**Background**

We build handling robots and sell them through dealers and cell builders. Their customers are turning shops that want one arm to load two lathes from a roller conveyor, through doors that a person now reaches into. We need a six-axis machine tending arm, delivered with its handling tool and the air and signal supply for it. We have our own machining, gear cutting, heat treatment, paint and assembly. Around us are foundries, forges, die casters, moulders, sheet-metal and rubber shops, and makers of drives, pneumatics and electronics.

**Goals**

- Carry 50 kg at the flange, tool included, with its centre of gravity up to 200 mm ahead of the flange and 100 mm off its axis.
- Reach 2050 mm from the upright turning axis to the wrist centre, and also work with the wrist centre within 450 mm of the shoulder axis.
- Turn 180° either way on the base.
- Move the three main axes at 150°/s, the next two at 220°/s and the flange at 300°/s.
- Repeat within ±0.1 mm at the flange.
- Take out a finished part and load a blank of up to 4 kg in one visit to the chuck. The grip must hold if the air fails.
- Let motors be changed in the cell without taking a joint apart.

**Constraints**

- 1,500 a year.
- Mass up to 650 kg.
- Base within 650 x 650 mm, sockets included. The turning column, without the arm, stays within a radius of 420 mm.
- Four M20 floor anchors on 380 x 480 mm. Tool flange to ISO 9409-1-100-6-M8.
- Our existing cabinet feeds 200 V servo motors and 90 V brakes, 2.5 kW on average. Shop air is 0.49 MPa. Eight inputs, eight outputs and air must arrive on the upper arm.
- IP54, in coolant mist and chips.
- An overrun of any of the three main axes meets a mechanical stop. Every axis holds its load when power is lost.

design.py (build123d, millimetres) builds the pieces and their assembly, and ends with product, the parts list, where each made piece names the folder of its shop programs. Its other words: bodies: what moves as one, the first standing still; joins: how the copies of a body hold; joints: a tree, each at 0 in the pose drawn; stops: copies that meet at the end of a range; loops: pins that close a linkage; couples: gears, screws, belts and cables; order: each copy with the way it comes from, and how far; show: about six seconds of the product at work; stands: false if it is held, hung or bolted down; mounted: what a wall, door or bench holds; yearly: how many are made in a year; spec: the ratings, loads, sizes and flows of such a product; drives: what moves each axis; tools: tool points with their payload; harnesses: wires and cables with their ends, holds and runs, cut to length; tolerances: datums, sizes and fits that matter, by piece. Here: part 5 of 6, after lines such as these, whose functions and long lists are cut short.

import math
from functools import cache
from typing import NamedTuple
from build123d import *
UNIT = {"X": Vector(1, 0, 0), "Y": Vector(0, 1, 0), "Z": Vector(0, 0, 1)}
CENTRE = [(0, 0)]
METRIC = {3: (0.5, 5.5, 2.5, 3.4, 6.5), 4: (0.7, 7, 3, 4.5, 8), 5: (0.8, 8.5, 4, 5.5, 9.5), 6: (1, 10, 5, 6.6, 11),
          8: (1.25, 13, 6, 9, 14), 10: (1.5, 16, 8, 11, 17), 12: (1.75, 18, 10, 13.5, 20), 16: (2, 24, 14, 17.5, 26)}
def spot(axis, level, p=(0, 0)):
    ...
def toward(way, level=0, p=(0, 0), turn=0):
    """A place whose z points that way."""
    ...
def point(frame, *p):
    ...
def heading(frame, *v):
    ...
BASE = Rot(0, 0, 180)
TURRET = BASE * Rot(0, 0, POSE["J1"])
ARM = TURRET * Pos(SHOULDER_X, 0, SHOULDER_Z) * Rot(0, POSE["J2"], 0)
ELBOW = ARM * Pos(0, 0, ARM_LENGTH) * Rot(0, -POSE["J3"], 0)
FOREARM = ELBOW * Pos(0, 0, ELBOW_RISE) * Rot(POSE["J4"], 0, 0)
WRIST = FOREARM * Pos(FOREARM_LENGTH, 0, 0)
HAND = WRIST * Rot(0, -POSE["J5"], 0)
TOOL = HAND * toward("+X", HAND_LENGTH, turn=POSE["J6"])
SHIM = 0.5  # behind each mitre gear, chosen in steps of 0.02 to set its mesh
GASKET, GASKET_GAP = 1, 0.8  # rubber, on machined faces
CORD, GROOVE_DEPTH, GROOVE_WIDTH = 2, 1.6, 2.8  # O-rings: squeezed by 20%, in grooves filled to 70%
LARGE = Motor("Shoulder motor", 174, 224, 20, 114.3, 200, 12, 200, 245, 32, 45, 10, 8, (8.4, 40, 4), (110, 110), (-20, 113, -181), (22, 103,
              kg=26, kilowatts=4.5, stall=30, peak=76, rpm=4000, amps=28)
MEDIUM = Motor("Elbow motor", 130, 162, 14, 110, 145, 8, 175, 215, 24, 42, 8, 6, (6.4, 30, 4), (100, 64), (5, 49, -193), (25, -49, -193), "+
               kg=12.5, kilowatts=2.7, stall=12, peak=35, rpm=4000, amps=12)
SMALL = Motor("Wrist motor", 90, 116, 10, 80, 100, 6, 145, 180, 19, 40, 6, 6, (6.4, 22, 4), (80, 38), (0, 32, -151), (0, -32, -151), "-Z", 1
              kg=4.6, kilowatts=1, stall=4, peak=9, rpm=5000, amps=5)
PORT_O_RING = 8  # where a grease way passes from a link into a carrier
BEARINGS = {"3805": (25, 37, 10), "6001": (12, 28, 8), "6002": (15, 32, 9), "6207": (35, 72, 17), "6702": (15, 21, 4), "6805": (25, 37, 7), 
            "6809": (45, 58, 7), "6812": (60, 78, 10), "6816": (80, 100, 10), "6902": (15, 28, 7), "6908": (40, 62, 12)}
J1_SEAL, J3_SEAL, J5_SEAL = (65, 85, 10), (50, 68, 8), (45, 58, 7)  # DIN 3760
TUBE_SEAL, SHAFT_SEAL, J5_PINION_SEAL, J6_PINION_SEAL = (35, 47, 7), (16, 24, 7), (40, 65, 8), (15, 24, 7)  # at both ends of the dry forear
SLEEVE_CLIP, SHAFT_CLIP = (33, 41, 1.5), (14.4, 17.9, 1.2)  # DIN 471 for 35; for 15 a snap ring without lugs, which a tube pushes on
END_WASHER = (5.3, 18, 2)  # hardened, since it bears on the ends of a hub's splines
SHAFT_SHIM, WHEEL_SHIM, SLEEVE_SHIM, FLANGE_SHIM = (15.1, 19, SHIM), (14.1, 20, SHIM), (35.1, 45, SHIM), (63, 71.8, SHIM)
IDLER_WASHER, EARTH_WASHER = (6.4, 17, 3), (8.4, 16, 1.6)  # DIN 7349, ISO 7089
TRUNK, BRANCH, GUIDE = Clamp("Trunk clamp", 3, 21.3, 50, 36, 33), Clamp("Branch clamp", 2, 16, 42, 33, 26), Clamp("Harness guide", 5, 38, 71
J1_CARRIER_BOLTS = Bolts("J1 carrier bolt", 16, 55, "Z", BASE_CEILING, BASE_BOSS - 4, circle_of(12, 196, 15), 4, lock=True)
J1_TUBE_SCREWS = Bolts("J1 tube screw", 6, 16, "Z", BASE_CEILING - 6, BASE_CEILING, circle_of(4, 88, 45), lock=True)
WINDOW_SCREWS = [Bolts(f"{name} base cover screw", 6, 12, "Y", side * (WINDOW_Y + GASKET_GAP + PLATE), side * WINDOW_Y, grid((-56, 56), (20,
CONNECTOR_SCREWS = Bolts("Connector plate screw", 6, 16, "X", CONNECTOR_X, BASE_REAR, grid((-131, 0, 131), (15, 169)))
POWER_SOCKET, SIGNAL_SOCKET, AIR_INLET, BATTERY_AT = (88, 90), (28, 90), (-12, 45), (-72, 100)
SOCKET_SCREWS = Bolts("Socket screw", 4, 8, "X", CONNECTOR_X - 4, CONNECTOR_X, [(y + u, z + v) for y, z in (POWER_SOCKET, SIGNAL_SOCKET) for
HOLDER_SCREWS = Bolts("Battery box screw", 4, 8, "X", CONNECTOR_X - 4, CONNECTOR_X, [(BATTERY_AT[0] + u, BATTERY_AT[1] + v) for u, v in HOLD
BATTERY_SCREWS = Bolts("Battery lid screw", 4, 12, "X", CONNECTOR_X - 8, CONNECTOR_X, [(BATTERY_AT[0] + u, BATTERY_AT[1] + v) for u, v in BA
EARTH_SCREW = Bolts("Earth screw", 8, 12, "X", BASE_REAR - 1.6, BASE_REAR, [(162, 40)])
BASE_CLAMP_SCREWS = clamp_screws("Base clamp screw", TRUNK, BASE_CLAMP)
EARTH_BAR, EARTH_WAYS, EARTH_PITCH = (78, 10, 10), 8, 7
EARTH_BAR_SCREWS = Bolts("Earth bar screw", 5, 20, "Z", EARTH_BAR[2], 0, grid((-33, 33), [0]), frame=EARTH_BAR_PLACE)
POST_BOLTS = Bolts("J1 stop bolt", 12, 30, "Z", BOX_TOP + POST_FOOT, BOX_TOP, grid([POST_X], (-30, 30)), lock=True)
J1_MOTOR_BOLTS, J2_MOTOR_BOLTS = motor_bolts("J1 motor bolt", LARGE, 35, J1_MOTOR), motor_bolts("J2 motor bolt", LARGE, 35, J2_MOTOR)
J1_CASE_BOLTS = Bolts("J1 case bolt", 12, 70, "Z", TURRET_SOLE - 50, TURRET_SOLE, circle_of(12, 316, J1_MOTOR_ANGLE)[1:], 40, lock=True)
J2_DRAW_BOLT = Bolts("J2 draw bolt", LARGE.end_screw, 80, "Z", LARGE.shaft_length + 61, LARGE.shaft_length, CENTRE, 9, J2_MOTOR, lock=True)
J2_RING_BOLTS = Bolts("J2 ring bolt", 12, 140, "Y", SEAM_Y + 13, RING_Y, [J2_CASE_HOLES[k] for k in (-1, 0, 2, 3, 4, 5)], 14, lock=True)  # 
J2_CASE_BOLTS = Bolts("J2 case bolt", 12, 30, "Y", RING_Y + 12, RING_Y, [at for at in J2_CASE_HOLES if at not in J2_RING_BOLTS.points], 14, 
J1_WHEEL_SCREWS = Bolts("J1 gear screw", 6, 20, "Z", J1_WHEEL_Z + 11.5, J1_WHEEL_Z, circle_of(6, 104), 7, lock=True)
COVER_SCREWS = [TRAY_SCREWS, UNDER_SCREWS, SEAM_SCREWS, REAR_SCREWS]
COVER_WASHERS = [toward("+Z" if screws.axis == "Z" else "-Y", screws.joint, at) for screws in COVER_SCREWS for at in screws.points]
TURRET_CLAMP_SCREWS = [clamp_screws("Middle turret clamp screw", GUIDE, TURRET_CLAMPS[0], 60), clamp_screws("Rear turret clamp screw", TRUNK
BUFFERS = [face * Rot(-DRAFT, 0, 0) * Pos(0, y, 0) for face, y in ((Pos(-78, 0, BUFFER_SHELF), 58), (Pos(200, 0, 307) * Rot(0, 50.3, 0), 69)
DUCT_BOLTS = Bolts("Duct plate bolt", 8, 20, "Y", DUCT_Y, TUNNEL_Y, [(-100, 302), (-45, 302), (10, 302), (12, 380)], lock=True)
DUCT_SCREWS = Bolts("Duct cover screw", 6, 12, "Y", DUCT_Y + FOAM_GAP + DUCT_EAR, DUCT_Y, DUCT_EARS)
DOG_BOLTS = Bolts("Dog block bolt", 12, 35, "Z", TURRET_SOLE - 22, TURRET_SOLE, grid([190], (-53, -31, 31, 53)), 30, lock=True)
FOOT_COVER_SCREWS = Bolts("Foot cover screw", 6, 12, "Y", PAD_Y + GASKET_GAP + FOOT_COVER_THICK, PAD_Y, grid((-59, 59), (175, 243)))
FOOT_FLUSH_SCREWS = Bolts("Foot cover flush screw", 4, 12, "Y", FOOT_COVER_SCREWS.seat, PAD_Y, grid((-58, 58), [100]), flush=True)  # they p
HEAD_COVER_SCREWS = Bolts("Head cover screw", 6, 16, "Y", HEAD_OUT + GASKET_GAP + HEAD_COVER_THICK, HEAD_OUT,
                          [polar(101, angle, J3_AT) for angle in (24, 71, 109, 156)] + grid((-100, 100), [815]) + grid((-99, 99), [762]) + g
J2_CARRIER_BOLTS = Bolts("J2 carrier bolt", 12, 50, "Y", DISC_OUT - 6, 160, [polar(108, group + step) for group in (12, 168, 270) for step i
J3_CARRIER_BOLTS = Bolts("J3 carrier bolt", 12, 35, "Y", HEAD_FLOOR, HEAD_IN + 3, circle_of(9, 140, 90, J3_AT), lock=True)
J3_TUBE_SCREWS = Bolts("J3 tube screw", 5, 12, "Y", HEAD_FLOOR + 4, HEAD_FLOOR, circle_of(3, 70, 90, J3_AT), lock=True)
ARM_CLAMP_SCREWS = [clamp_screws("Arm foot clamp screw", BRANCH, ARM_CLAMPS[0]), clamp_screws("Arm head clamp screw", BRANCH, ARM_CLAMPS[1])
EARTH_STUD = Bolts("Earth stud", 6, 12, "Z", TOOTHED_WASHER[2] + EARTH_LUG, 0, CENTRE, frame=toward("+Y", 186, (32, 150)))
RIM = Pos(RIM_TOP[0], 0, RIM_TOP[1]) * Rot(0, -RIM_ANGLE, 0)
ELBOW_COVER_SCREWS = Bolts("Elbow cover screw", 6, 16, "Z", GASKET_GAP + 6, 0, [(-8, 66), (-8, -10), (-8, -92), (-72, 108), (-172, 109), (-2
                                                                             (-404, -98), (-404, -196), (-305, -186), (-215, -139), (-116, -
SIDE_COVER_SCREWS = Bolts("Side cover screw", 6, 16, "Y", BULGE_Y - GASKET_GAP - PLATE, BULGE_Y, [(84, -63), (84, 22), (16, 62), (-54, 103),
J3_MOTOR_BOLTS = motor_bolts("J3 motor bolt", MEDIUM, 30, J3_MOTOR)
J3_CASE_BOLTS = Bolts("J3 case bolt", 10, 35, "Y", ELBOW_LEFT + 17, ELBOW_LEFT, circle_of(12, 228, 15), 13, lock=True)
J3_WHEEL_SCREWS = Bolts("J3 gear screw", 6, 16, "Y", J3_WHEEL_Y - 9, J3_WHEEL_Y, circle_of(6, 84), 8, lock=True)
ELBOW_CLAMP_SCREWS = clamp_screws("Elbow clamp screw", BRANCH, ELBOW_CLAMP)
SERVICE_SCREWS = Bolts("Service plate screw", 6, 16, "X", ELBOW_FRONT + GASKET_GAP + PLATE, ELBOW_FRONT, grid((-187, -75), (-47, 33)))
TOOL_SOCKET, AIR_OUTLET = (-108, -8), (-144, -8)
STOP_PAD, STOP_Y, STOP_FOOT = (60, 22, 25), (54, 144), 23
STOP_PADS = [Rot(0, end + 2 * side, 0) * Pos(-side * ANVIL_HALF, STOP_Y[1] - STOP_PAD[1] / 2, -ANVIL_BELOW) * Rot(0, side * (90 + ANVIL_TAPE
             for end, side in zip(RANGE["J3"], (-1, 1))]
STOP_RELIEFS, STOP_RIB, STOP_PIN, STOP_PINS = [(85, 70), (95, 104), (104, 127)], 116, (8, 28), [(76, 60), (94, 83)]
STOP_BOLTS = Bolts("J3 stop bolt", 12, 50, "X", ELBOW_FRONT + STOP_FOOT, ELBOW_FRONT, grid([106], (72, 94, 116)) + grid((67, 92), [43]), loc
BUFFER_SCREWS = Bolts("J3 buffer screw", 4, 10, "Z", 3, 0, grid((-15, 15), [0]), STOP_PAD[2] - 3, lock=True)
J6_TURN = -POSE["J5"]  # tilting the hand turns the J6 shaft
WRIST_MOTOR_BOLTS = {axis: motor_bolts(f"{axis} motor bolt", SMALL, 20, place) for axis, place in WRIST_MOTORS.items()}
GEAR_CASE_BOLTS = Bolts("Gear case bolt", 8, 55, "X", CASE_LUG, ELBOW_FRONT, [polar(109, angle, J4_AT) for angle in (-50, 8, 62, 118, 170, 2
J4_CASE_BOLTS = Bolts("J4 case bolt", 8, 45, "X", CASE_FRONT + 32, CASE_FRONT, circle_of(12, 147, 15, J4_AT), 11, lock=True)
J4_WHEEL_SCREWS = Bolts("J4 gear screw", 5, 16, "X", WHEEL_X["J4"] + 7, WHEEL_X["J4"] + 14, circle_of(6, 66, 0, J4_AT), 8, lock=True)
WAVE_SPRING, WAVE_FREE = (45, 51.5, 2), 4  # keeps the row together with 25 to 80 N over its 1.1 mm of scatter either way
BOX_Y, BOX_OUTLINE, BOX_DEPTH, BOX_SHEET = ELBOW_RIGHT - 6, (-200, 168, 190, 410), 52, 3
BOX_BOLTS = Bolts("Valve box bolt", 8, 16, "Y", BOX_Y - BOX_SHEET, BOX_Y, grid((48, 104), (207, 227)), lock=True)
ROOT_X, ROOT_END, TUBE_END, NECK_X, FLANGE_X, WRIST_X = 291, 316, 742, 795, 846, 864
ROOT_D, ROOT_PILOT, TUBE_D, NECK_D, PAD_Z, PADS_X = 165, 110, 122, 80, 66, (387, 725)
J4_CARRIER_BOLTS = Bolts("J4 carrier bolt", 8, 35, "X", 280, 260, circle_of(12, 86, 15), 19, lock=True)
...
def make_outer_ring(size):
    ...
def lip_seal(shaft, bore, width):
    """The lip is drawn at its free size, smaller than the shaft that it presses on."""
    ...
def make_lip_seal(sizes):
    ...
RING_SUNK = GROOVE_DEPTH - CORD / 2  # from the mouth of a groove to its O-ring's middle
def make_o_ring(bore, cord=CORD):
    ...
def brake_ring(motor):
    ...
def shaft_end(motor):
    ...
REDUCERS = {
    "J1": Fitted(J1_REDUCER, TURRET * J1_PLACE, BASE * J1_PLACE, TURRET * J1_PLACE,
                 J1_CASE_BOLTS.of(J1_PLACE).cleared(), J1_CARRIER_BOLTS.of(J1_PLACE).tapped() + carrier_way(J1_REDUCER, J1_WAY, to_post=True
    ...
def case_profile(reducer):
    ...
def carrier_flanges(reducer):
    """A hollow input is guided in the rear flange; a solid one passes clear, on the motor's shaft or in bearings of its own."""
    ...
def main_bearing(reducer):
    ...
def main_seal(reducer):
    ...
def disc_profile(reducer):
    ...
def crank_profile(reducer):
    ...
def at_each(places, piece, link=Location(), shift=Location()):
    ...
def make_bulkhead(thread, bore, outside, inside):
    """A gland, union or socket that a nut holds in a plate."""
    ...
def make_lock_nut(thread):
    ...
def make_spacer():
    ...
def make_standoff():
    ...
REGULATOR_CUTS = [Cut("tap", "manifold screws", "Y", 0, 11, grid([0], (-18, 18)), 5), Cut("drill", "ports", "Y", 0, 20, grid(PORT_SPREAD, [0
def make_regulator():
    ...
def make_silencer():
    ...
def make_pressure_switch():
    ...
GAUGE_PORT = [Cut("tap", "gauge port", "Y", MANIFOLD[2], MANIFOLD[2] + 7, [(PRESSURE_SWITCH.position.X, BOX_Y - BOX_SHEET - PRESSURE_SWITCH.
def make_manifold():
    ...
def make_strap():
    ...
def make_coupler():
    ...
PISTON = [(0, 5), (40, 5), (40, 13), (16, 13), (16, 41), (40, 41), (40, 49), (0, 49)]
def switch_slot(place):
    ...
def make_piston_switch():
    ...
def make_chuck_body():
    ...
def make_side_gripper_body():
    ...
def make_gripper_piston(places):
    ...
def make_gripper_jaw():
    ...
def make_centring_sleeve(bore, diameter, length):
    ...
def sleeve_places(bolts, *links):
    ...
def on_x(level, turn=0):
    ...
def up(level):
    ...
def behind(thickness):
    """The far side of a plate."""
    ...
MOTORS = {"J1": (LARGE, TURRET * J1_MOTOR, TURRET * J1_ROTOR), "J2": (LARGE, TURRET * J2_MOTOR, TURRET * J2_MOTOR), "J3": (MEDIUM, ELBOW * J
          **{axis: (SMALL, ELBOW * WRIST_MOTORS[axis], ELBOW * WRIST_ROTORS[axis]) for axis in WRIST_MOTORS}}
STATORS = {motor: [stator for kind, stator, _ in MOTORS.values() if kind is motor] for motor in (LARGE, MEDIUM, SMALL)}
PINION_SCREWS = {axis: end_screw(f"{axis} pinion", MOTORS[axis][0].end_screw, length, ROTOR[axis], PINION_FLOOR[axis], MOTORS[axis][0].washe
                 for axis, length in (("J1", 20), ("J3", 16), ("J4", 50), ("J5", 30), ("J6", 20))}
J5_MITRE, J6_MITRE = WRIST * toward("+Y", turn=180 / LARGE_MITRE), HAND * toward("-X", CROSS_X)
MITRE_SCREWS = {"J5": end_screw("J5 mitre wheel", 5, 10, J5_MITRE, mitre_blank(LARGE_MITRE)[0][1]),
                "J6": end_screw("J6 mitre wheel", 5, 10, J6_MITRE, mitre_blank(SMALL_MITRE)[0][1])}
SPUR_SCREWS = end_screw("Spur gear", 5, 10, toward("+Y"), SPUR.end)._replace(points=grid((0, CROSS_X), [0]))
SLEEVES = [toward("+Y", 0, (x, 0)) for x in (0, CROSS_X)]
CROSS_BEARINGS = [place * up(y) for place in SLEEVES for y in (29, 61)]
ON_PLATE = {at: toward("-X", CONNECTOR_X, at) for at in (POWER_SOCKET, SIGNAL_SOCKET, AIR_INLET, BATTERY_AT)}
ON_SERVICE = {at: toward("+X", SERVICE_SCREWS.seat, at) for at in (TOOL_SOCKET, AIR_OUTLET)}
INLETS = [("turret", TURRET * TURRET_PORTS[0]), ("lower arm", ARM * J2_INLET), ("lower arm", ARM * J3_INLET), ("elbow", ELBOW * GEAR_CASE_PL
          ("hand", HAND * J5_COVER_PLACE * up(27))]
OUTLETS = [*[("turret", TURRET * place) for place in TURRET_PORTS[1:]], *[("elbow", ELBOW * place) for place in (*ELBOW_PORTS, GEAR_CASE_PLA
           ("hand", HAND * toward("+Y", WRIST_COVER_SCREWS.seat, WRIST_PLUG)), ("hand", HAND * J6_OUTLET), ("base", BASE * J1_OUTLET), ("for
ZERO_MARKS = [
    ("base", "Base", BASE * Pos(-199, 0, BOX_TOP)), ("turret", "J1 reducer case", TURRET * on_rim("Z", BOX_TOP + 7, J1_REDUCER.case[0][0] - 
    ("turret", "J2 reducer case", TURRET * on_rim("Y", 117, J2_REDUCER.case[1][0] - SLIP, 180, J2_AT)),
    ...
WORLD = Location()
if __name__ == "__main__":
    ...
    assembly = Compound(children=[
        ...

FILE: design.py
        *screwed(FOREARM, WRIST_BOLTS),  # Wrist bolt, thread lock
        *at_each([toward("+X", FLANGE_X, at) for at in WRIST_BOLTS.points], make_washer(*WRIST_WASHER), FOREARM),  # Wrist washer
        FOREARM * up(PAD_Z) * make_hose_rail(),  # Hose rail-1
        *screwed(FOREARM, RAIL_SCREWS),  # Rail screw, thread lock

        WRIST * make_wrist_body(),  # Wrist body-1
        WRIST * on_x(WRIST_FACE + RING_SUNK) * make_o_ring(BEARINGS["6207"][1]),  # Wrist O-ring-1
        WRIST * on_x(0) * make_j5_mitre_pinion(),  # J5 mitre pinion-1
        WRIST * on_x(0, J6_TURN) * make_j6_mitre_pinion(),  # J6 mitre pinion-1
        WRIST * on_x(-156) * make_outer_ring("6207"),  # J5 rear bearing outer-1
        WRIST * on_x(-156) * make_inner_ring("6207"),  # J5 rear bearing inner-1
        WRIST * on_x(FRONT_BEARING_X) * make_outer_ring("6908"),  # J5 front bearing outer-1
        WRIST * on_x(FRONT_BEARING_X) * make_inner_ring("6908"),  # J5 front bearing inner-1
        WRIST * on_x(-144) * make_outer_ring("6702"),  # J6 rear bearing outer-1
        WRIST * on_x(-144) * make_inner_ring("6702"),  # J6 rear bearing inner-1
        WRIST * on_x(-33) * make_outer_ring("6902"),  # J6 front bearing outer-1
        WRIST * on_x(-33) * make_inner_ring("6902"),  # J6 front bearing inner-1
        WRIST * on_x(-157.55) * make_circlip(*SLEEVE_CLIP),  # J5 circlip-1
        WRIST * on_x(-145.45) * make_circlip(*SHAFT_CLIP),  # J6 circlip-1
        WRIST * on_x(-137) * make_lip_seal(J5_PINION_SEAL),  # J5 pinion seal-1
        WRIST * on_x(-41) * make_lip_seal(J6_PINION_SEAL),  # J6 pinion seal-1
        WRIST * on_x(-139) * make_washer(*SLEEVE_SHIM),  # J5 pinion shim-1
        *at_each([WRIST * on_x(-26), *[HAND * place * up(-SHIM) for place in CROSS_BEARINGS[::2]]], make_washer(*SHAFT_SHIM)),  # Shaft shim
        *at_each([screw.frame * up(MITRE_WHEEL_END[axis] - SHIM) for axis, screw in MITRE_SCREWS.items()], make_washer(*WHEEL_SHIM)),  # Wheel shim
        J5_MITRE * make_j5_mitre_wheel(),  # J5 mitre wheel-1
        J6_MITRE * make_j6_mitre_wheel(),  # J6 mitre wheel-1
        *at_each([screw.frame * up(screw.joint) for screw in MITRE_SCREWS.values()], make_washer(*END_WASHER)),  # Mitre wheel washer
        *screwed(WORLD, MITRE_SCREWS["J5"]),  # J5 mitre wheel screw, thread lock
        *screwed(WORLD, MITRE_SCREWS["J6"]),  # J6 mitre wheel screw, thread lock
        *at_each([toward("+Y", J5_CARRIER_BOLTS.joint - CARRIER_PIN[1] / 2, at) for at in CARRIER_PINS], make_spring_pin(*CARRIER_PIN), WRIST),  # J5 carrier pin
        *screwed(WRIST, J5_CARRIER_BOLTS),  # J5 carrier bolt, thread lock
        WRIST * toward("+Y", 32) * make_outer_ring("6809"),  # Trunnion bearing outer-1
        WRIST * toward("+Y", 32) * make_inner_ring("6809"),  # Trunnion bearing inner-1
        WRIST * toward("-Y", 46) * make_lip_seal(J5_SEAL),  # Trunnion seal-1

        HAND * make_wrist_fork(),  # Wrist fork-1
        *screwed(HAND, J5_CASE_BOLTS),  # J5 case bolt, thread lock
        HAND * J5_COVER_PLACE * make_j5_cover(),  # J5 cover-1
        HAND * J5_COVER_PLACE * up(CORD / 2) * make_o_ring(J5_COVER_RING),  # J5 cover O-ring-1
        *screwed(HAND, J5_COVER_SCREWS),  # J5 cover screw
        *at_each(SLEEVES, make_cross_sleeve(), HAND),  # Cross sleeve
        *screwed(HAND, SLEEVE_SCREWS),  # Sleeve screw, thread lock
        *at_each(CROSS_BEARINGS, make_outer_ring("6002"), HAND),  # Cross bearing outer
        *at_each(CROSS_BEARINGS, make_inner_ring("6002"), HAND),  # Cross bearing inner
        *at_each(SLEEVES, make_cross_spacer(), HAND),  # Cross spacer
        *at_each(CROSS_PLACES, make_cross_shaft(), HAND),  # Cross shaft
        *at_each(SPUR_PLACES, make_wrist_spur_gear(), HAND),  # Wrist spur gear
        *at_each(SPUR_PLACES, make_washer(*END_WASHER), HAND, up(SPUR.end)),  # Spur gear washer
        *screwed(HAND, SPUR_SCREWS),  # Spur gear screw, thread lock
        HAND * IDLER_PLACE * make_idler_stud(),  # Idler stud-1
        HAND * IDLER_PLACE * make_wrist_idler_gear(),  # Wrist idler gear-1
        HAND * IDLER_PLACE * up(82) * make_outer_ring("6001"),  # Idler bearing outer-1
        HAND * IDLER_PLACE * up(82) * make_inner_ring("6001"),  # Idler bearing inner-1
        HAND * IDLER_PLACE * up(90) * make_washer(*IDLER_WASHER),  # Idler washer-1
        *screwed(HAND, IDLER_SCREW),  # Idler screw, thread lock
        HAND * across("Y", LEG_OUT + GASKET).location * make_wrist_gasket(),  # Wrist gasket-1
        HAND * WRIST_COVER_PLACE * make_wrist_cover(),  # Wrist cover-1
        *screwed(HAND, WRIST_COVER_SCREWS),  # Wrist cover screw
        *screwed(HAND, J6_CASE_BOLTS),  # J6 case bolt, thread lock
        TOOL * make_tool_flange(),  # Tool flange-1
        *screwed(TOOL, FLANGE_BOLTS),  # Flange bolt, thread lock

        ELBOW * BOX_PLACE * make_valve_box(),  # Valve box-1
        *at_each(BOX_CORNERS, make_box_corner(), ELBOW * BOX_PLACE),  # Box corner
        *screwed(ELBOW, BOX_BOLTS),  # Valve box bolt, thread lock
        *at_each([Pos(*at, BOX_SHEET) for at in SPACERS], make_spacer(), ELBOW * BOX_PLACE),  # Spacer
        *screwed(ELBOW, SPACER_SCREWS),  # Spacer screw, thread lock
        *at_each([Pos(x, BOX_Y, z) for x, z in REGULATORS], make_regulator(), ELBOW),  # Regulator
        *at_each([toward("-Y", BOX_Y - BOX_SHEET / 2, at) for at in REGULATOR_PORTS], make_o_ring(*PORT_RING), ELBOW),  # Regulator O-ring
        ELBOW * BOX_PLACE * up(BOX_SHEET) * make_manifold(),  # Valve manifold-1
        *screwed(ELBOW, MANIFOLD_SCREWS),  # Manifold screw
        *at_each([Pos(*at, -BOARD_LIFT) for at in BOARD_HOLES], make_standoff(), ELBOW * BOARD_PLACE),  # Standoff
        ELBOW * BOARD_PLACE * make_valve_board(),  # Valve board-1
        *screwed(ELBOW, BOARD_SCREWS),  # Board screw
        ELBOW * CABLE_GLAND * make_bulkhead(16, TOOL_CABLE, 34, 12),  # Cable gland-1
        ELBOW * EXHAUST * make_silencer(),  # Exhaust silencer-1
        ELBOW * PRESSURE_SWITCH * make_pressure_switch(),  # Pressure switch-1
        ELBOW * CONDUIT_GLAND * make_bulkhead(32, CONDUIT, 30, 9),  # Conduit gland-1
        ELBOW * CONDUIT_GLAND * behind(BOX_SHEET) * make_lock_nut(32),  # Conduit gland nut-1
        ELBOW * BOX_PLACE * up(BOX_DEPTH + BOX_SHEET - LID_FOAM) * make_lid_gasket(),  # Lid gasket-1
        ELBOW * LID_PLACE * make_valve_box_lid(),  # Valve box lid-1
        *screwed(ELBOW, LID_SCREWS),  # Lid screw
        ELBOW * Pos(STRAP_X, 0, 0) * make_strap(),  # Box strap-1

        *at_each([toward("+Z", face - 9, TOOL_DOWEL[0], 90) for face in (0, BLOCK_Z[0])], make_diamond_pin(8, 20, 9), TOOL),  # Tool diamond pin
        TOOL * make_tool_adapter(),  # Tool adapter-1
        *screwed(TOOL, TOOL_BOLTS),  # Tool bolt
        TOOL * make_gripper_block(),  # Gripper block-1
        *screwed(TOOL, BLOCK_BOLTS),  # Block bolt
        *at_each(sleeve_places(CHUCK_BOLTS, TOOL) + sleeve_places(SIDE_BOLTS, TOOL), make_centring_sleeve(*GRIPPER_SLEEVE)),  # Gripper sleeve
        *at_each(sleeve_places(FINGER_SCREWS, *CHUCK_JAWS, *SIDE_JAWS), make_centring_sleeve(*FINGER_SLEEVE), TOOL),  # Finger sleeve
        TOOL * COUPLER * make_coupler(),  # Hose coupler-1
        *screwed(TOOL, COUPLER_SCREWS),  # Coupler screw
        TOOL * CHUCK * make_chuck_body(),  # Chuck body-1
        TOOL * CHUCK * make_gripper_piston(THREE_JAWS),  # Chuck piston-1
        *at_each(CHUCK_JAWS, make_gripper_jaw(), TOOL),  # Chuck jaw
        *screwed(TOOL, CHUCK_BOLTS),  # Chuck bolt
        TOOL * SIDE_AXIS * make_side_gripper_body(),  # Side gripper body-1
        TOOL * SIDE_AXIS * make_gripper_piston(TWO_JAWS),  # Side gripper piston-1
        *at_each(SIDE_JAWS, make_gripper_jaw(), TOOL),  # Side gripper jaw
        *screwed(TOOL, SIDE_BOLTS),  # Side gripper bolt
        *at_each(SWITCHES.values(), make_piston_switch(), TOOL),  # Piston switch
        *[screw for place in SWITCHES.values() for screw in screwed(TOOL * place, SWITCH_SCREW)],  # Switch screw
        *at_each(CHUCK_JAWS + SIDE_JAWS, make_gripper_finger(), TOOL),  # Gripper finger
        *[screw for jaw in CHUCK_JAWS + SIDE_JAWS for screw in screwed(TOOL * jaw, FINGER_SCREWS)],  # Finger screw, thread lock
    ])


# ================================================================ list of pieces

YELLOW, GREY, BLACK, BLACKENED, ZINC, ANODISED = "#f5cd1e paint", "#2c2e31 paint", "black paint", "blackened steel", "zinc steel", "black anodised"
STEEL, RUBBER = 7.85, 1.3  # g/cm3
THREAD_LOCK = ", thread lock"
DOG_PIN = "Dog pin" + THREAD_LOCK
SHAFTING = ["J5 drive tube", "J6 drive shaft", "J5 coupling", "J6 coupling"]  # cut from tempered stock of 30 HRC and not quenched, so they stay straight and round

MADE = {
    ("cast iron", GREY): ["Base"],
    ("ductile iron", YELLOW): ["Turret", "Lower arm", "Gear case", "Wrist body", "Wrist fork"],
    ("aluminium A356", YELLOW): ["Elbow housing", "Forearm", "Duct cover"],
    ("aluminium A380", YELLOW): ["Motor cover", "Elbow cover"],
    ("steel DC01", GREY): ["Base cover"],
    ("steel DC01", YELLOW): ["Service plate"],
    ("mild steel S235", GREY): ["Connector plate"],
    ("mild steel S235", BLACK): ["Valve box", "Box corner"],
    ("mild steel S235", YELLOW): ["Duct plate"],
    ("mild steel S235", ZINC): ["Hose rail"],
    ("aluminium 5052-H32", YELLOW): ["Arm foot cover", "Arm head cover", "Elbow side cover", "Wrist cover"],
    ("aluminium 5052-H32", "aluminium"): ["Valve box lid", "Zero mark"],
    ("aluminium 5052-H32", "dark grey paint"): ["Data plate", "J3 zero plate"],
    ("rubber NBR", "black rubber"): ["Arm head gasket", "Elbow gasket", "Wrist gasket", "J1 buffer", "Base cover gasket", "Connector gasket", "Arm foot gasket",
                                     "Side cover gasket", "Service gasket"],
    ("foam", "black rubber"): ["Duct gasket", "Lid gasket"],
    ("aluminium 6061-T6", YELLOW): ["Forearm adapter", "J5 cover"],
    ("aluminium 6061-T6", ANODISED): ["Tool adapter", "Gripper block"],
    ("steel C45", YELLOW): ["J3 stop block"],
    ("alloy steel 42CrMo4", YELLOW): ["J1 dog block"],
    ("alloy steel 42CrMo4", BLACKENED): ["J1 stop post", "J1 stop dog"],
    ("steel C45", BLACKENED): ["Tool flange", "Gripper finger", "J1 cable tube", "J3 cable tube", "Cross sleeve", "Cross spacer", "Idler stud"],
    ("alloy steel 42CrMo4", "steel"): SHAFTING,
    ("case-hardening steel 16MnCr5", "steel"): [name for name in GEARS if name not in SHAFTING],
    ("FR4", "green plastic"): ["Valve board"],
}
pieces = {name: {"folder": name.lower().replace(" ", "_"), "material": material, "finish": finish} for (material, finish), names in MADE.items() for name in names}


def xyz(vector):
    return [round(c, 5) + 0.0 for c in vector]


def grams(profile, density=STEEL):
    """The mass of a turned profile."""
    return round(density * abs(sum((a[0] ** 2 + a[0] * b[0] + b[0] ** 2) * (b[1] - a[1]) for a, b in zip(profile, profile[1:] + profile[:1]))) * math.pi / 12000, 1)


def thread(male, d, start, end, pitch=None):
    return [{"male": male, "d": d, "pitch": pitch or METRIC[d][0], "from": [0, 0, start], "to": [0, 0, end]}]


def tapped_holes(cuts):
    return [{"male": False, "d": cut.d, "pitch": METRIC[cut.d][0], "from": xyz(point(cut.frame, spot(cut.axis, cut.mouth, p))), "to": xyz(point(cut.frame, spot(cut.axis, cut.floor, p)))}
            for cut in cuts if cut.kind == "tap" for p in cut.points]


def buy(name, sold_as, mass=None, material="steel", finish=None, threads=(), **words):
    pieces[name] = {"bought": sold_as, **({"material": material, "grams": round(mass, 1)} if mass else {}), **({"finish": finish} if finish else {}),
                    **({"threads": threads} if threads else {}), **words}


for axis, (reducer, *_, case_cuts, carrier_cuts, input_cuts) in REDUCERS.items():
    unit = f"two-stage cycloidal reducer with main bearings, {reducer.rated} N m, ratio {reducer.ratio}, tilting moment {reducer.tilting} N m"
    buy(f"{axis} reducer case", unit, 0.94 * grams(case_profile(reducer)), finish=BLACK, threads=tapped_holes(case_cuts))
    buy(f"{axis} reducer carrier", unit, 1.05 * sum(map(grams, carrier_flanges(reducer))), finish=BLACKENED, threads=tapped_holes(carrier_cuts))
    buy(f"{axis} reducer input", unit, grams(reducer.shaft) + 15 * bool(reducer.stub), finish="steel", threads=tapped_holes(input_cuts))
    buy(f"{axis} reducer seal", unit, grams(main_seal(reducer), RUBBER), "rubber NBR", "black rubber")
    buy(f"{axis} reducer bearing", unit, 0.85 * grams(main_bearing(reducer)), finish="steel")
    buy(f"{axis} reducer disc", unit, 0.75 * grams(disc_profile(reducer)), finish="steel")
    buy(f"{axis} reducer crank", unit, 1.35 * grams(crank_profile(reducer)), finish="steel")
    if reducer.input_bearings:
        buy(f"{axis} reducer input bearing", unit, 18, finish="steel")
    for part, bore in (("case", reducer.case_ring), ("carrier", reducer.carrier_ring)):
        if bore:
            buy(f"{axis} {part} O-ring", f"ORING {bore}x{CORD}")
for name, bore in {"J1 tube": J1_SEAL[0], "J3 tube": J3_SEAL[0], "Forearm": ROOT_PILOT, "Wrist": BEARINGS["6207"][1], "J5 cover": J5_COVER_RING, "Grease way": PORT_O_RING}.items():
    buy(f"{name} O-ring", f"ORING {bore}x{CORD}")
buy("Regulator O-ring", "ORING {}x{}".format(*PORT_RING))
for motor in STATORS:
    unit = (f"AC servo motor 200 V {motor.kilowatts} kW, {motor.stall} N m at stall, {motor.peak} peak, {motor.rpm} rpm, flange {motor.square}, "
            "with shaft seal, 90 V holding brake and absolute encoder")
    buy(f"{motor.name} stator", unit, 680 * motor.kg, finish=BLACK)
    buy(f"{motor.name} rotor", unit, 200 * motor.kg, finish="steel", threads=tapped_holes(shaft_end(motor)))
    buy(f"{motor.name} bearing", unit, 0.7 * grams(ring(*motor.bearing[:2], 0, motor.bearing[2])), finish="steel")
    buy(f"{motor.name} brake", unit, 0.7 * grams(brake_ring(motor)), finish=ZINC)
    buy(f"{motor.name} encoder", unit, motor.cap[0] * motor.cap[1] * (motor.length - motor.body) / 1000, "PBT-GF30", "#d0281e plastic")
    buy(f"{motor.name} O-ring", f"ORING {motor.o_ring}x{CORD}")
for name, size in {"J1 gear": "6816", "J3 gear": "6812 C3", "J4 wheel": "6816", "J6 hub": "3805", "J6 wheel": "6805", "J5 wheel": "6808", "J5 rear": "6207-2RS", "J5 front": "6908",
                   "J6 rear": "6702-2RS", "J6 front": "6902", "Trunnion": "6809", "Cross": "6002", "Idler": "6001"}.items():
    for part, profile in (("outer", outer_ring(size[:4])), ("inner", inner_ring(size[:4]))):
        buy(f"{name} bearing {part}", f"{'double-row angular-contact' if size[0] == '3' else 'deep-groove'} ball bearing {size}", 0.8 * grams(profile), finish="steel")
for name, sizes in {"J1 tube seal": J1_SEAL, "J3 tube seal": J3_SEAL, "Trunnion seal": J5_SEAL, "J5 tube seal": TUBE_SEAL, "J6 shaft seal": SHAFT_SEAL,
                    "J5 pinion seal": J5_PINION_SEAL, "J6 pinion seal": J6_PINION_SEAL}.items():
    buy(name, "radial shaft seal DIN 3760 A {} x {} x {}".format(*sizes), grams(lip_seal(*sizes), 1.6), "rubber NBR", "black rubber")
for name, sizes in {"J1 pinion": LARGE.washer, "J3 pinion": MEDIUM.washer, "Wrist pinion": SMALL.washer, "Mitre wheel": END_WASHER, "Spur gear": END_WASHER}.items():
    buy(f"{name} washer", "hardened shaft end washer {} x {} x {}, 45 HRC".format(*sizes), grams(ring(*sizes[:2], 0, sizes[2])), finish=BLACKENED)
buy("Idler washer", "large washer {} x {} x {}".format(*IDLER_WASHER), grams(ring(*IDLER_WASHER[:2], 0, IDLER_WASHER[2])), finish=ZINC)
for name, sizes in {"J5 pinion shim": SLEEVE_SHIM, "Shaft shim": SHAFT_SHIM, "Wheel shim": WHEEL_SHIM, "Wrist flange shim": FLANGE_SHIM}.items():
    buy(name, "shim ring {:.0f} x {}, from a set of 0.3 to 0.8 in steps of 0.02".format(*sizes), grams(ring(*sizes[:2], 0, SHIM)), finish="steel")
buy("Wave washer", "wave spring washer {} x {} for a bearing of 52, fitted {} high, free {}, 25 N/mm".format(*WAVE_SPRING, WAVE_FREE), 3, "spring steel", BLACKENED)
buy("Wrist washer", "hardened washer {} x {} x {}, 300 HV".format(*WRIST_WASHER), 1.9, finish=BLACKENED)
buy("Earth washer", "ISO7089 M8")
buy("Motor cover washer", "ISO7089 M6")
buy("Motor cover seal", "closed-cell EPDM foam tape 4 x 20, self-adhesive", 18, "foam", "black rubber")
buy("Toothed washer", "toothed lock washer DIN 6797 A 6.4", 0.3, finish=ZINC)
buy("J5 carrier pin", "heavy slotted spring pin {} x {}".format(*CARRIER_PIN), 4.6, "spring steel", BLACKENED)
buy("J3 stop pin", "heavy slotted spring pin {} x {}".format(*STOP_PIN), 6.4, "spring steel", BLACKENED)
buy("Gear case diamond pin", "diamond locating pin 6 m6 x 16", 3, finish="steel")
buy("Tool diamond pin", "diamond locating pin 8 m6 x 20", 6.5, finish="steel")
for name, sizes in (("Gripper sleeve", GRIPPER_SLEEVE), ("Finger sleeve", FINGER_SLEEVE)):
    buy(name, "centring sleeve {} x {} f7 x {}, hardened".format(*sizes), grams(ring(*sizes[:2], 0, sizes[2])), finish="steel")
buy("Standoff", f"STANDOFF M3x{BOARD_LIFT}")
buy("Lock nut", "ISO4035 M16x1.5")
buy("J5 circlip", "circlip DIN 471 35 x 1.5", 5, "spring steel", BLACKENED, flexible=True)
buy("J6 circlip", "snap ring without lugs SW 15 x 1.2", 0.8, "spring steel", BLACKENED, flexible=True)
buy(DOG_PIN, "shoulder screw ISO 7379 16 x 30, M12, grade 12.9", 99, finish=BLACKENED, threads=thread(True, 12, -DOG_PIN_SUNK, -DOG_PIN_SUNK - 18))
buy("J2 buffer", "rubber buffer 50 x 28 with M10 stud", 85, "rubber NR", "black rubber", thread(True, 10, 0, -13))
buy("J3 buffer", "polyurethane stop buffer {} x {} x {}, 95 Shore A, with two steel eyes for M4".format(*STOP_PAD), 42, "TPU", "#e8c020 plastic")
buy("Grease nipple", "grease nipple DIN 71412 A M8", 6, finish=ZINC, threads=thread(True, 8, 0, -7))
buy("Grease plug", "screw plug M8, coated with thread sealant", 5.5, finish=BLACKENED, threads=thread(True, 8, 0, -8))
buy("Head plug", "blanking plug for a 14 mm hole", 2, "rubber NBR", "black rubber")
buy("Duct collar", "axial lip seal 100 x 116 x 8", 17, "rubber NBR", "black rubber")
for clamp, mass in ((TRUNK, 13), (BRANCH, 10), (GUIDE, 28)):
    buy(clamp.name, f"half of a cable clamp DIN 3015 group {clamp.group} for {clamp.bore} mm", mass, "PP", "black plastic")
buy("Earth bar", f"brass earth bar, {EARTH_WAYS} screw terminals to 10 mm2", 52, "brass C360", "brass")
buy("Power socket", "heavy-duty connector size 16 B, bulkhead housing with four modules, 9 contacts of 40 A and 24 of 10 A, 250 V, leading PE on its frame", 320, "aluminium A380", "grey paint")
buy("Signal socket", "heavy-duty connector size 16 B, bulkhead housing with four modules of 12 contacts, 250 V 10 A", 290, "aluminium A380", "grey paint")
buy("Battery box", "panel battery holder for four D cells, 6 V, with 0.5 A fuse", 160, "ABS", "black plastic")
buy("Battery lid", "lid with contacts for the battery holder", 38, "ABS", "black plastic")
buy("Cell", "alkaline cell IEC LR20 (D), 1.5 V", 140, "battery", ZINC)
buy("Air union", "push-in bulkhead union M16 for 6 mm hose", 50, "brass C360", "nickel", thread(True, 16, 0, -14, 1.5))
buy("Cable gland", "cable gland M16 with bend guard", 65, "brass C360", "nickel", thread(True, 16, 0, -12, 1.5))
buy("Conduit gland", "conduit gland M32", 20, "PA6", "black plastic", thread(True, 32, 0, -9, 1.5))
buy("Conduit gland nut", "lock nut M32 x 1.5", 2.6, "PA6", "black plastic", thread(False, 32, 0, 5, 1.5))
buy("Tool socket", "M23 panel socket, 19-way", 70, "zinc", "nickel", thread(True, 25, 0, -16, 1.5))
buy("Tool socket nut", "lock nut M25 x 1.5", 13, "brass C360", "nickel", thread(False, 25, 0, 4, 1.5))
buy("Spacer", f"hexagon spacer M5 x {BOX_DEPTH}", 27, finish=ZINC, threads=thread(False, 5, 0, BOX_DEPTH))
buy("Regulator", "air pressure regulator, flange mounted, 0.5 to 8 bar", 290, "aluminium A380", BLACK, tapped_holes(REGULATOR_CUTS))
buy("Valve manifold", "manifold with two 5/2 double solenoid valves, 24 V 1 W, main and pilot exhausts in one port", 720, "aluminium 6061-T6", "aluminium", tapped_holes(GAUGE_PORT))
buy("Exhaust silencer", "sintered silencer on a push-in bulkhead M16 for 8 mm hose", 55, "brass C360", "brass", thread(True, 16, 0, -14, 1.5))
buy("Pressure switch", "pressure switch M5, 24 V PNP, set to 0.4 MPa, with lead", 18, "PBT-GF30", "black plastic", thread(True, 5, 0, -5))
buy("Piston switch", "magnetic cylinder switch with two taught points, 24 V PNP, IP67, with lead and M8 plug", 6, "PA6", "black plastic")
buy("Box strap", "elastic cord 9 mm, a closed loop", 45, "rubber NR", "grey rubber")
buy("Hose coupler", "flanged coupler for four 6 mm hoses and their conduit, with a pilot-operated check valve in each line, two M8 sensor sockets and their trunk lead", 150, "aluminium 6061-T6", BLACK)
for name, unit, mass in (("Chuck", "pneumatic cylinder 40 x 18 with three gripper jaws", 850), ("Side gripper", "pneumatic cylinder 40 x 18 with two parallel gripper jaws", 700)):
    buy(f"{name} body", unit, mass, "aluminium 6061-T6", ANODISED, tapped_holes(switch_slot(SWITCH_SEATS[name])))
    buy(f"{name} piston", unit, grams(PISTON), finish="steel")
    buy(f"{name} jaw", unit, 85, finish=BLACKENED, threads=tapped_holes(FINGER_SCREWS.tapped()))


# ================================================================ order of assembly; each step also names the body that its copies move with

LINKS = {"base": BASE, "turret": TURRET, "lower arm": ARM, "elbow": ELBOW, "forearm": FOREARM, "hand": HAND, "tool": TOOL}
bodies = {link: [] for link in LINKS}


def copies(name, count):
    return [f"{name}-{k + 1}" for k in range(count)]


def way(frame, name):
    return xyz(heading(frame, UNIT[name[1]] * int(name[0] + "1")))


def on(body, *names):
    names = [name if name[-1].isdigit() else f"{name}-1" for name in names]
    bodies.setdefault(body, []).extend(names)
    return names


def put(names, frame=None, side="+Z", travel=60):
    return {"put": [names] if isinstance(names, str) else names, **({"from": way(frame, side), "travel": travel} if frame is not None else {})}


def led(names, frame, *moves):
    """A step of several straight moves, from the place outward."""
    return {**put(names), "path": [xyz(heading(frame, *move)) for move in moves]}


def drive_in(body, bolts, frame=None, first=0):
    name = bolts.name + THREAD_LOCK * bolts.lock
    buy(name, f"ISO{10642 if bolts.flush else 4762} M{bolts.size}x{bolts.length}", finish=BLACKENED)
    names = copies(name, first + len(bolts.points))[first:]
    return put(on(body, *names), (LINKS[body] if frame is None else frame) * bolts.places()[0], travel=bolts.length + bolts.sink + 2)


def group(name, *steps):
    return {"group": name, "steps": list(steps)}


def bearing(name, outer, inner, number=1):
    return on(outer, f"{name} bearing outer-{number}") + on(inner, f"{name} bearing inner-{number}")


def reducer_unit(axis, case, carrier, shaft=None):
    """The steps that give a reducer its O-rings; without shaft, its input gear comes loose and goes on the motor."""
    name, (reducer, place, *_) = f"{axis} reducer", REDUCERS[axis]
    unit = (on(case, f"{name} case", f"{name} seal", *copies(f"{name} bearing", 2)) + (on(shaft, f"{name} input") if shaft else [])
            + on(carrier, f"{name} carrier", *copies(f"{name} disc", 2), *copies(f"{name} crank", 3),  # discs and cranks also turn in the carrier
                 *copies(f"{name} input bearing", len(reducer.input_bearings))))
    steps = [put(unit), put(on(case, f"{axis} case O-ring"), place, "+Z" if reducer.case_ring > reducer.case[-1][0] else "-Z")]
    return steps + [put(on(carrier, f"{axis} carrier O-ring"), place, "-Z")] if reducer.carrier_ring else steps


MOTOR_NUMBER = {"J1": 1, "J2": 2, "J3": 1, "J4": 1, "J5": 2, "J6": 3}


def motor_part(axis, part):
    return f"{MOTORS[axis][0].name} {part}-{MOTOR_NUMBER[axis]}"


def motor_group(axis, link, washer=None, carriers=()):
    """A motor with its O-ring and pinion; carriers are the bodies of its bearings, where these pass on another axis's turn."""
    motor, place, _ = MOTORS[axis]
    rotor, bearings = f"{axis} rotor", copies(f"{motor.name} bearing", 2 * MOTOR_NUMBER[axis])[-2:]
    unit = on(link, *[motor_part(axis, part) for part in ("stator", "brake", "encoder")]) + on(rotor, motor_part(axis, "rotor"))
    unit += [on(body, name)[0] for body, name in zip([*carriers, link, link], bearings)]
    pinion = ([put(on(rotor, f"{axis} pinion"), place), put(on(rotor, washer), place), drive_in(rotor, PINION_SCREWS[axis], WORLD)] if washer
              else [put(on(rotor, f"{axis} reducer input"), place), drive_in(rotor, J2_DRAW_BOLT, TURRET)])
    return group(f"{axis} motor", put(unit), put(on(link, motor_part(axis, "O-ring")), place), *pinion)


def wrist_motor(axis):
    return [led(f"@{axis} motor", ELBOW, (-140, 0, 0), (-200, 0, 250)), drive_in("elbow", WRIST_MOTOR_BOLTS[axis])]


def mitre_drive(axis, case, carrier, place, number):
    shaft = f"{axis} input"
    return group(f"{axis} drive", *reducer_unit(axis, case, carrier, shaft), put(on(shaft, f"Wheel shim-{number}"), place), put(on(shaft, f"{axis} mitre wheel"), place),
                 put(on(shaft, f"Mitre wheel washer-{number}"), place), drive_in(shaft, MITRE_SCREWS[axis], WORLD))


def cross_group(number):
    shaft = f"cross shaft {number}"
    return group(shaft, put(on(shaft, f"Cross shaft-{number}")), put(on(shaft, f"Shaft shim-{number + 1}"), HAND, "+Y", 70), put(bearing("Cross", "hand", shaft, 2 * number - 1), HAND, "+Y", 70),
                 put(on(shaft, f"Cross spacer-{number}"), HAND, "+Y"), put(on("hand", f"Cross sleeve-{number}"), HAND, "+Y", 70), put(bearing("Cross", "hand", shaft, 2 * number), HAND, "+Y"))


CLAMPS = {"base": ("base", TRUNK, 1, BASE_CLAMP_SCREWS), "turret guide": ("turret", GUIDE, 1, TURRET_CLAMP_SCREWS[0]), "turret": ("turret", TRUNK, 2, TURRET_CLAMP_SCREWS[1]),
          "duct": ("turret", BRANCH, 1, DUCT_CLAMP_SCREWS), "arm foot": ("lower arm", BRANCH, 2, ARM_CLAMP_SCREWS[0]), "arm head": ("lower arm", BRANCH, 3, ARM_CLAMP_SCREWS[1]),
          "elbow": ("elbow", BRANCH, 4, ELBOW_CLAMP_SCREWS)}


def clamp_half(place, upper):
    link, clamp, number, screws = CLAMPS[place]
    return put(on(link, f"{clamp.name}-{2 * number - 1 + upper}"), LINKS[link] * screws.frame, travel=30)


def through_plate(link, name, nut, place):
    return [put(on(link, name), LINKS[link] * place, travel=25), put(on(link, nut), LINKS[link] * place, "-Z", 20)]


JAW_BODIES = [f"chuck jaw {k}" for k in (1, 2, 3)] + [f"side jaw {k}" for k in (1, 2)]
JAW_COPIES = copies("Chuck jaw", 3) + copies("Side gripper jaw", 2)
JAWS = [TOOL * place for place in CHUCK_JAWS + SIDE_JAWS]
for body, name in zip(JAW_BODIES, JAW_COPIES):
    on(body, name)

order = [
    put(on("base", "Base")),
    group("J1 drive", *reducer_unit("J1", "turret", "base", "J1 input"), put(on("J1 input", "J1 centre gear"), TURRET), drive_in("J1 input", J1_WHEEL_SCREWS, TURRET)),
    group("turret", put(on("turret", "Turret")), put(on("turret", "J1 tube seal"), TURRET, "-Z", 80), put(bearing("J1 gear", "turret", "J1 input"), TURRET, "-Z"),
          put("@J1 drive", TURRET, "-Z"), drive_in("turret", J1_CASE_BOLTS),
          put(on("turret", "J1 dog block"), TURRET, "-Z"), drive_in("turret", DOG_BOLTS),
          put(on("stop dog", "J1 stop dog"), TURRET, "-Z"), put(on("turret", DOG_PIN), TURRET, "-Z")),
    put(on("base", "Grease way O-ring-3"), BASE), put("@turret", BASE), drive_in("base", J1_CARRIER_BOLTS),
    put(on("base", "J1 tube O-ring"), BASE, "-Z"), put(on("base", "J1 cable tube"), BASE, "-Z", 345), drive_in("base", J1_TUBE_SCREWS),
    put(on("base", "J1 stop post"), BASE), drive_in("base", POST_BOLTS), put(on("base", "J1 buffer"), BASE),
    put(on("base", "Earth bar"), BASE, "-Z"), drive_in("base", EARTH_BAR_SCREWS),
    group("J2 drive", *reducer_unit("J2", "turret", "lower arm")), put("@J2 drive", TURRET, "+Y", 200), drive_in("turret", J2_CASE_BOLTS), drive_in("turret", J2_RING_BOLTS),
    motor_group("J2", "turret"), put("@J2 motor", TURRET, "-Y", 300), drive_in("turret", J2_MOTOR_BOLTS),
    *[put(on("turret", name), TURRET * place) for name, place in zip(copies("J2 buffer", 2), BUFFERS)], put(on("turret", "Data plate"), TURRET),
    put(on("lower arm", "Grease way O-ring-1"), ARM, "+Y"), put(on("lower arm", "Lower arm"), ARM, "+Y", 200), drive_in("lower arm", J2_CARRIER_BOLTS),

    group("J3 drive", *reducer_unit("J3", "elbow", "lower arm", "J3 input"), put(on("J3 input", "J3 centre gear"), ELBOW, "-Y"), drive_in("J3 input", J3_WHEEL_SCREWS, ELBOW)),
    group("J4 drive", *reducer_unit("J4", "elbow", "forearm", "J4 input")),
    group("gear case", put(on("elbow", "Gear case")), put(bearing("J4 wheel", "elbow", "J4 input"), ELBOW, "-X", 80), put("@J4 drive", ELBOW, "+X"), drive_in("elbow", J4_CASE_BOLTS),
          put(on("J4 input", "J4 wheel"), ELBOW, "-X"), drive_in("J4 input", J4_WHEEL_SCREWS, ELBOW), put(on("J4 input", "Wave washer"), ELBOW, "-X")),
    # The J6 and J5 wheels take their bearings on the press, each wheel on an anvil; in the elbow the row only slides together
    group("J6 wheel", put(on("J6 shaft", "J6 wheel")), put(bearing("J6 hub", "elbow", "J6 shaft"), ELBOW, "-X"), put(bearing("J6 wheel", "J5 shaft", "J6 shaft"), ELBOW, "+X")),
    group("J5 wheel", put(on("J5 shaft", "J5 wheel")), put(bearing("J5 wheel", "J4 input", "J5 shaft"), ELBOW, "+X")),
    motor_group("J3", "elbow", "J3 pinion washer"),
    motor_group("J4", "elbow", "Wrist pinion washer-1"),
    group("elbow", put(on("elbow", "Elbow housing")), put(on("elbow", "J3 tube seal"), ELBOW, "+Y", 110), put(bearing("J3 gear", "elbow", "J3 input"), ELBOW, "+Y", 100),
          put("@J3 drive", ELBOW, "+Y", 100), drive_in("elbow", J3_CASE_BOLTS), put(on("lower arm", "Grease way O-ring-2"), ELBOW, "+Y"),
          led("@J3 motor", ELBOW, (0, -300, 0)), drive_in("elbow", J3_MOTOR_BOLTS), *wrist_motor("J4"),
          put("@J6 wheel", ELBOW, "+X", 80), put("@J5 wheel", ELBOW, "+X"), put(on("elbow", *copies("Gear case diamond pin", 3)), ELBOW, "+X"),
          put("@gear case", ELBOW, "+X", 80), drive_in("elbow", GEAR_CASE_BOLTS),
          put(on("elbow", *copies("J3 stop pin", 2)), ELBOW, "+X"), put(on("elbow", "J3 stop block"), ELBOW, "+X"), drive_in("elbow", STOP_BOLTS),
          *[step for k, place in enumerate(STOP_PADS) for step in (put(on("elbow", f"J3 buffer-{k + 1}"), ELBOW * place, travel=20), drive_in("elbow", BUFFER_SCREWS, ELBOW * place, 2 * k))],
          put(on("elbow", "J3 zero plate"), ELBOW, "+Y")),
    put("@elbow", ARM, "-Y"), drive_in("lower arm", J3_CARRIER_BOLTS),
    put(on("lower arm", "J3 tube O-ring"), ARM, "+Y", 80), put(on("lower arm", "J3 cable tube"), ARM, "+Y", 240), drive_in("lower arm", J3_TUBE_SCREWS),

    # Both seals go onto their lands on the bench, back first and over a fitting sleeve, which is pulled off the open end; the unit then meets the wheels with no lip in its way
    group("inner shaft", put(on("J6 shaft", "J6 drive shaft")), put(on("J5 shaft", "J6 shaft seal"), FOREARM, "-X")),
    group("shaft unit", put(on("forearm", "Forearm adapter")), put(on("forearm", "J5 tube seal"), FOREARM, "-X"), put(on("J5 shaft", "J5 drive tube"), FOREARM, "+X", 140),
          put("@inner shaft", FOREARM, "-X", 680)),
    put(on("forearm", "Grease way O-ring-4"), FOREARM, "+X"), put("@shaft unit", FOREARM, "+X", 150), drive_in("forearm", J4_CARRIER_BOLTS),
    put(on("J6 shaft", "J6 coupling"), FOREARM, "+X"), put(on("J5 shaft", "J5 coupling"), FOREARM, "+X"),
    put(on("forearm", "Forearm O-ring"), FOREARM, "+X", 580), put(on("forearm", "Forearm"), FOREARM, "+X", 580), drive_in("forearm", ROOT_BOLTS),

    group("inner pinion", put(on("J6 shaft", "J6 mitre pinion")), put(on("J6 shaft", "Shaft shim-1"), WRIST, "-X", 170),
          put(bearing("J6 front", "J5 shaft", "J6 shaft"), WRIST, "-X", 170)),
    group("wrist input", put(on("J5 shaft", "J5 mitre pinion")), put(bearing("J5 front", "forearm", "J5 shaft"), WRIST, "-X", 160), put(on("J5 shaft", "J6 pinion seal"), WRIST, "+X"),
          put("@inner pinion", WRIST, "+X", 170), put(bearing("J6 rear", "J5 shaft", "J6 shaft with J5"), WRIST, "-X"), put(on("J6 shaft", "J6 circlip"), WRIST, "-X")),
    mitre_drive("J5", "hand", "forearm", J5_MITRE, 1), mitre_drive("J6", "hand", "tool", J6_MITRE, 2), cross_group(1), cross_group(2),
    group("idler", put(on("idler", "Wrist idler gear")), put(bearing("Idler", "idler", "hand"), HAND, "+Y")),
    # Flange and tool adapter take their pins on the press, so that J6's bearing is spared the force
    group("flange", put(on("tool", "Tool flange")), put(on("tool", "Tool diamond pin"), TOOL)),
    group("wrist", put(on("forearm", "Wrist body")),
          put(bearing("Trunnion", "forearm", "hand"), WRIST, "+Y"), put(on("forearm", "Trunnion seal"), WRIST, "+Y"),
          put(on("hand", "Wrist fork"), HAND, "+X", 180),
          put("@cross shaft 1", HAND, "+Y", 100), put("@cross shaft 2", HAND, "+Y", 100), drive_in("hand", SLEEVE_SCREWS), put("@wrist input", WRIST, "-X", 150),
          put(on("forearm", "J5 pinion seal"), WRIST, "-X"), put(on("J5 shaft", "J5 pinion shim"), WRIST, "-X"),
          put(bearing("J5 rear", "forearm", "J5 shaft"), WRIST, "-X"), put(on("J5 shaft", "J5 circlip"), WRIST, "-X"),
          put(on("forearm", *copies("J5 carrier pin", 2)), WRIST, "-Y"), put("@J5 drive", HAND, "-Y", 100), drive_in("forearm", J5_CARRIER_BOLTS, WRIST), drive_in("hand", J5_CASE_BOLTS),
          put(on("hand", "J5 cover O-ring"), HAND, "-Y"), put(on("hand", "J5 cover"), HAND, "-Y"), drive_in("hand", J5_COVER_SCREWS),
          *[step for k in (1, 2) for step in (put(on(f"cross shaft {k}", f"Wrist spur gear-{k}"), HAND, "+Y"), put(on(f"cross shaft {k}", f"Spur gear washer-{k}"), HAND, "+Y"),
                                              drive_in(f"cross shaft {k}", SPUR_SCREWS._replace(points=CENTRE), HAND, k - 1))],
          put(on("hand", "Idler stud"), HAND, "+Y"), put("@idler", HAND, "+Y"), put(on("hand", "Idler washer"), HAND, "+Y"), drive_in("hand", IDLER_SCREW),
          put(on("hand", "Wrist gasket"), HAND, "+Y"), put(on("hand", "Wrist cover"), HAND, "+Y"), drive_in("hand", WRIST_COVER_SCREWS),
          put("@J6 drive", HAND, "+X"), drive_in("hand", J6_CASE_BOLTS), put("@flange", TOOL), drive_in("tool", FLANGE_BOLTS),
          put(on("forearm", "Wrist O-ring"), WRIST, "-X")),
    put(on("forearm", "Wrist flange shim"), FOREARM, "+X"), put("@wrist", WRIST, "+X"),
    *[led(on("forearm", name), FOREARM, (-6, 0, 0), (0, *at)) for name, at in zip(copies("Wrist washer", 8), WRIST_BOLTS.points)],
    *[led([name], FOREARM, (-WRIST_BOLTS.length - 1, 0, 0), (0, *at)) for name, at in zip(drive_in("forearm", WRIST_BOLTS)["put"], WRIST_BOLTS.points)],
    *[put(on(link, f"{name}-{k + 1}"), place, travel=20) for name, places in (("Grease nipple", INLETS), ("Grease plug", OUTLETS))
      for k, (link, place) in enumerate(places)],
    *[put(on(link, f"Zero mark-{k + 1}"), place, travel=8) for k, (link, _, place) in enumerate(ZERO_MARKS)],

    put(on("lower arm", "Toothed washer"), ARM, "+Y"), drive_in("lower arm", EARTH_STUD),

    group("duct", put(on("turret", "Duct plate")), put(on("turret", "Duct collar"), TURRET, "-Y")),
    put("@duct", TURRET, "+Y"), drive_in("turret", DUCT_BOLTS),
    group("connector plate", put(on("base", "Connector plate")), put(on("base", "Power socket", "Signal socket"), BASE, "-X"), drive_in("base", SOCKET_SCREWS),
          put(on("base", "Battery box"), BASE, "-X", 80), drive_in("base", HOLDER_SCREWS), put(on("base", *copies("Cell", 4)), BASE, "-X", 80),
          put(on("base", "Battery lid"), BASE, "-X"), drive_in("base", BATTERY_SCREWS), *through_plate("base", "Air union-1", "Lock nut-1", ON_PLATE[AIR_INLET])),
    group("service plate", put(on("elbow", "Service plate")), *through_plate("elbow", "Air union-2", "Lock nut-2", ON_SERVICE[AIR_OUTLET]),
          *through_plate("elbow", "Tool socket", "Tool socket nut", ON_SERVICE[TOOL_SOCKET])),
    *[clamp_half(place, False) for place in CLAMPS], put(on("base", "Connector gasket"), BASE, "-X"), put(on("elbow", "Service gasket"), ELBOW, "+X"),
    *[step for place, (link, *_, screws) in CLAMPS.items() for step in (clamp_half(place, True), drive_in(link, screws))],  # over the harness
    put("@connector plate", BASE, "-X", 80), drive_in("base", CONNECTOR_SCREWS), put(on("base", "Earth washer"), BASE, "-X"), drive_in("base", EARTH_SCREW),
    put("@service plate", ELBOW, "+X"), drive_in("elbow", SERVICE_SCREWS),
    motor_group("J1", "turret", "J1 pinion washer"), led("@J1 motor", TURRET, (0, 0, 65), (0, -20, 0), (0, 0, 360)), {**drive_in("turret", J1_MOTOR_BOLTS), "travel": 420},
    motor_group("J6", "elbow", "Wrist pinion washer-3", ["J6 rotor with J4", "J6 rotor with J5"]), *wrist_motor("J6"),
    motor_group("J5", "elbow", "Wrist pinion washer-2", ["J5 rotor with J4"]), *wrist_motor("J5"),

    *[step for k, side in enumerate(("+Y", "-Y"))
      for step in (put(on("base", f"Base cover gasket-{k + 1}"), BASE, side), put(on("base", f"Base cover-{k + 1}"), BASE, side), drive_in("base", WINDOW_SCREWS[k]))],
    *[led(on("lower arm", name), ARM, (0, 1.5, 30), (0, 60, 0)) for name in ("Arm foot gasket", "Arm foot cover")],
    drive_in("lower arm", FOOT_COVER_SCREWS), drive_in("lower arm", FOOT_FLUSH_SCREWS),
    put(on("turret", "Duct gasket"), TURRET, "+Y", 80), put(on("turret", "Duct cover"), TURRET, "+Y", 80), drive_in("turret", DUCT_SCREWS),
    led(on("turret", "Motor cover seal"), TURRET, (0, -400, 20)),
    *[put(on("turret", f"Motor cover washer-{k + 1}"), TURRET * place, travel=10) for k, place in enumerate(COVER_WASHERS)],
    led(on("turret", "Motor cover"), TURRET, (0, -400, 20)), *[drive_in("turret", screws) for screws in COVER_SCREWS],
    put(on("lower arm", "Arm head gasket"), ARM, "+Y"), put(on("lower arm", "Arm head cover"), ARM, "+Y"), drive_in("lower arm", HEAD_COVER_SCREWS),
    put(on("lower arm", "Head plug"), ARM, "+Y"),
    put(on("elbow", "Side cover gasket"), ELBOW, "-Y"), put(on("elbow", "Elbow side cover"), ELBOW, "-Y"), drive_in("elbow", SIDE_COVER_SCREWS),
    put(on("elbow", "Elbow gasket"), ELBOW * RIM, travel=160), put(on("elbow", "Elbow cover"), ELBOW * RIM, travel=160), drive_in("elbow", ELBOW_COVER_SCREWS),

    group("valve box", put(on("elbow", "Valve box")), put(on("elbow", *copies("Box corner", 4)), ELBOW, "-Y"), put(on("elbow", *copies("Standoff", 4)), ELBOW, "+Y"),
          put(on("elbow", *copies("Spacer", 4)), ELBOW, "-Y"), drive_in("elbow", SPACER_SCREWS),
          *through_plate("elbow", "Air union-3", "Lock nut-3", AIR_GLAND), *through_plate("elbow", "Cable gland", "Lock nut-4", CABLE_GLAND),
          *through_plate("elbow", "Exhaust silencer", "Lock nut-5", EXHAUST), put(on("elbow", "Conduit gland"), ELBOW, "-Z"), led(on("elbow", "Conduit gland nut"), ELBOW, (0, 0, 12), (0, -70, 0)),
          put(on("elbow", *copies("Regulator", 2)), ELBOW, "+Y"), put(on("elbow", *copies("Regulator O-ring", 4)), ELBOW, "-Y"),
          put(on("elbow", "Valve manifold"), ELBOW, "-Y"), drive_in("elbow", MANIFOLD_SCREWS), put(on("elbow", "Pressure switch"), ELBOW, "-Z", 20),
          put(on("elbow", "Valve board"), ELBOW, "-Y"), drive_in("elbow", BOARD_SCREWS)),
    put("@valve box", ELBOW, "-Y", 120), drive_in("elbow", BOX_BOLTS), put(on("forearm", "Hose rail"), FOREARM), drive_in("forearm", RAIL_SCREWS),
    group("tool adapter", put(on("tool", "Tool adapter")), put(on("tool", "Tool diamond pin-2"), TOOL)),
    put("@tool adapter", TOOL), drive_in("tool", TOOL_BOLTS), put(on("tool", "Gripper block"), TOOL), drive_in("tool", BLOCK_BOLTS),
    put(on("tool", "Gripper sleeve-1", "Gripper sleeve-2"), TOOL), put(on("tool", "Gripper sleeve-3", "Gripper sleeve-4"), TOOL * SIDE_GRIPPER, "-Y"),
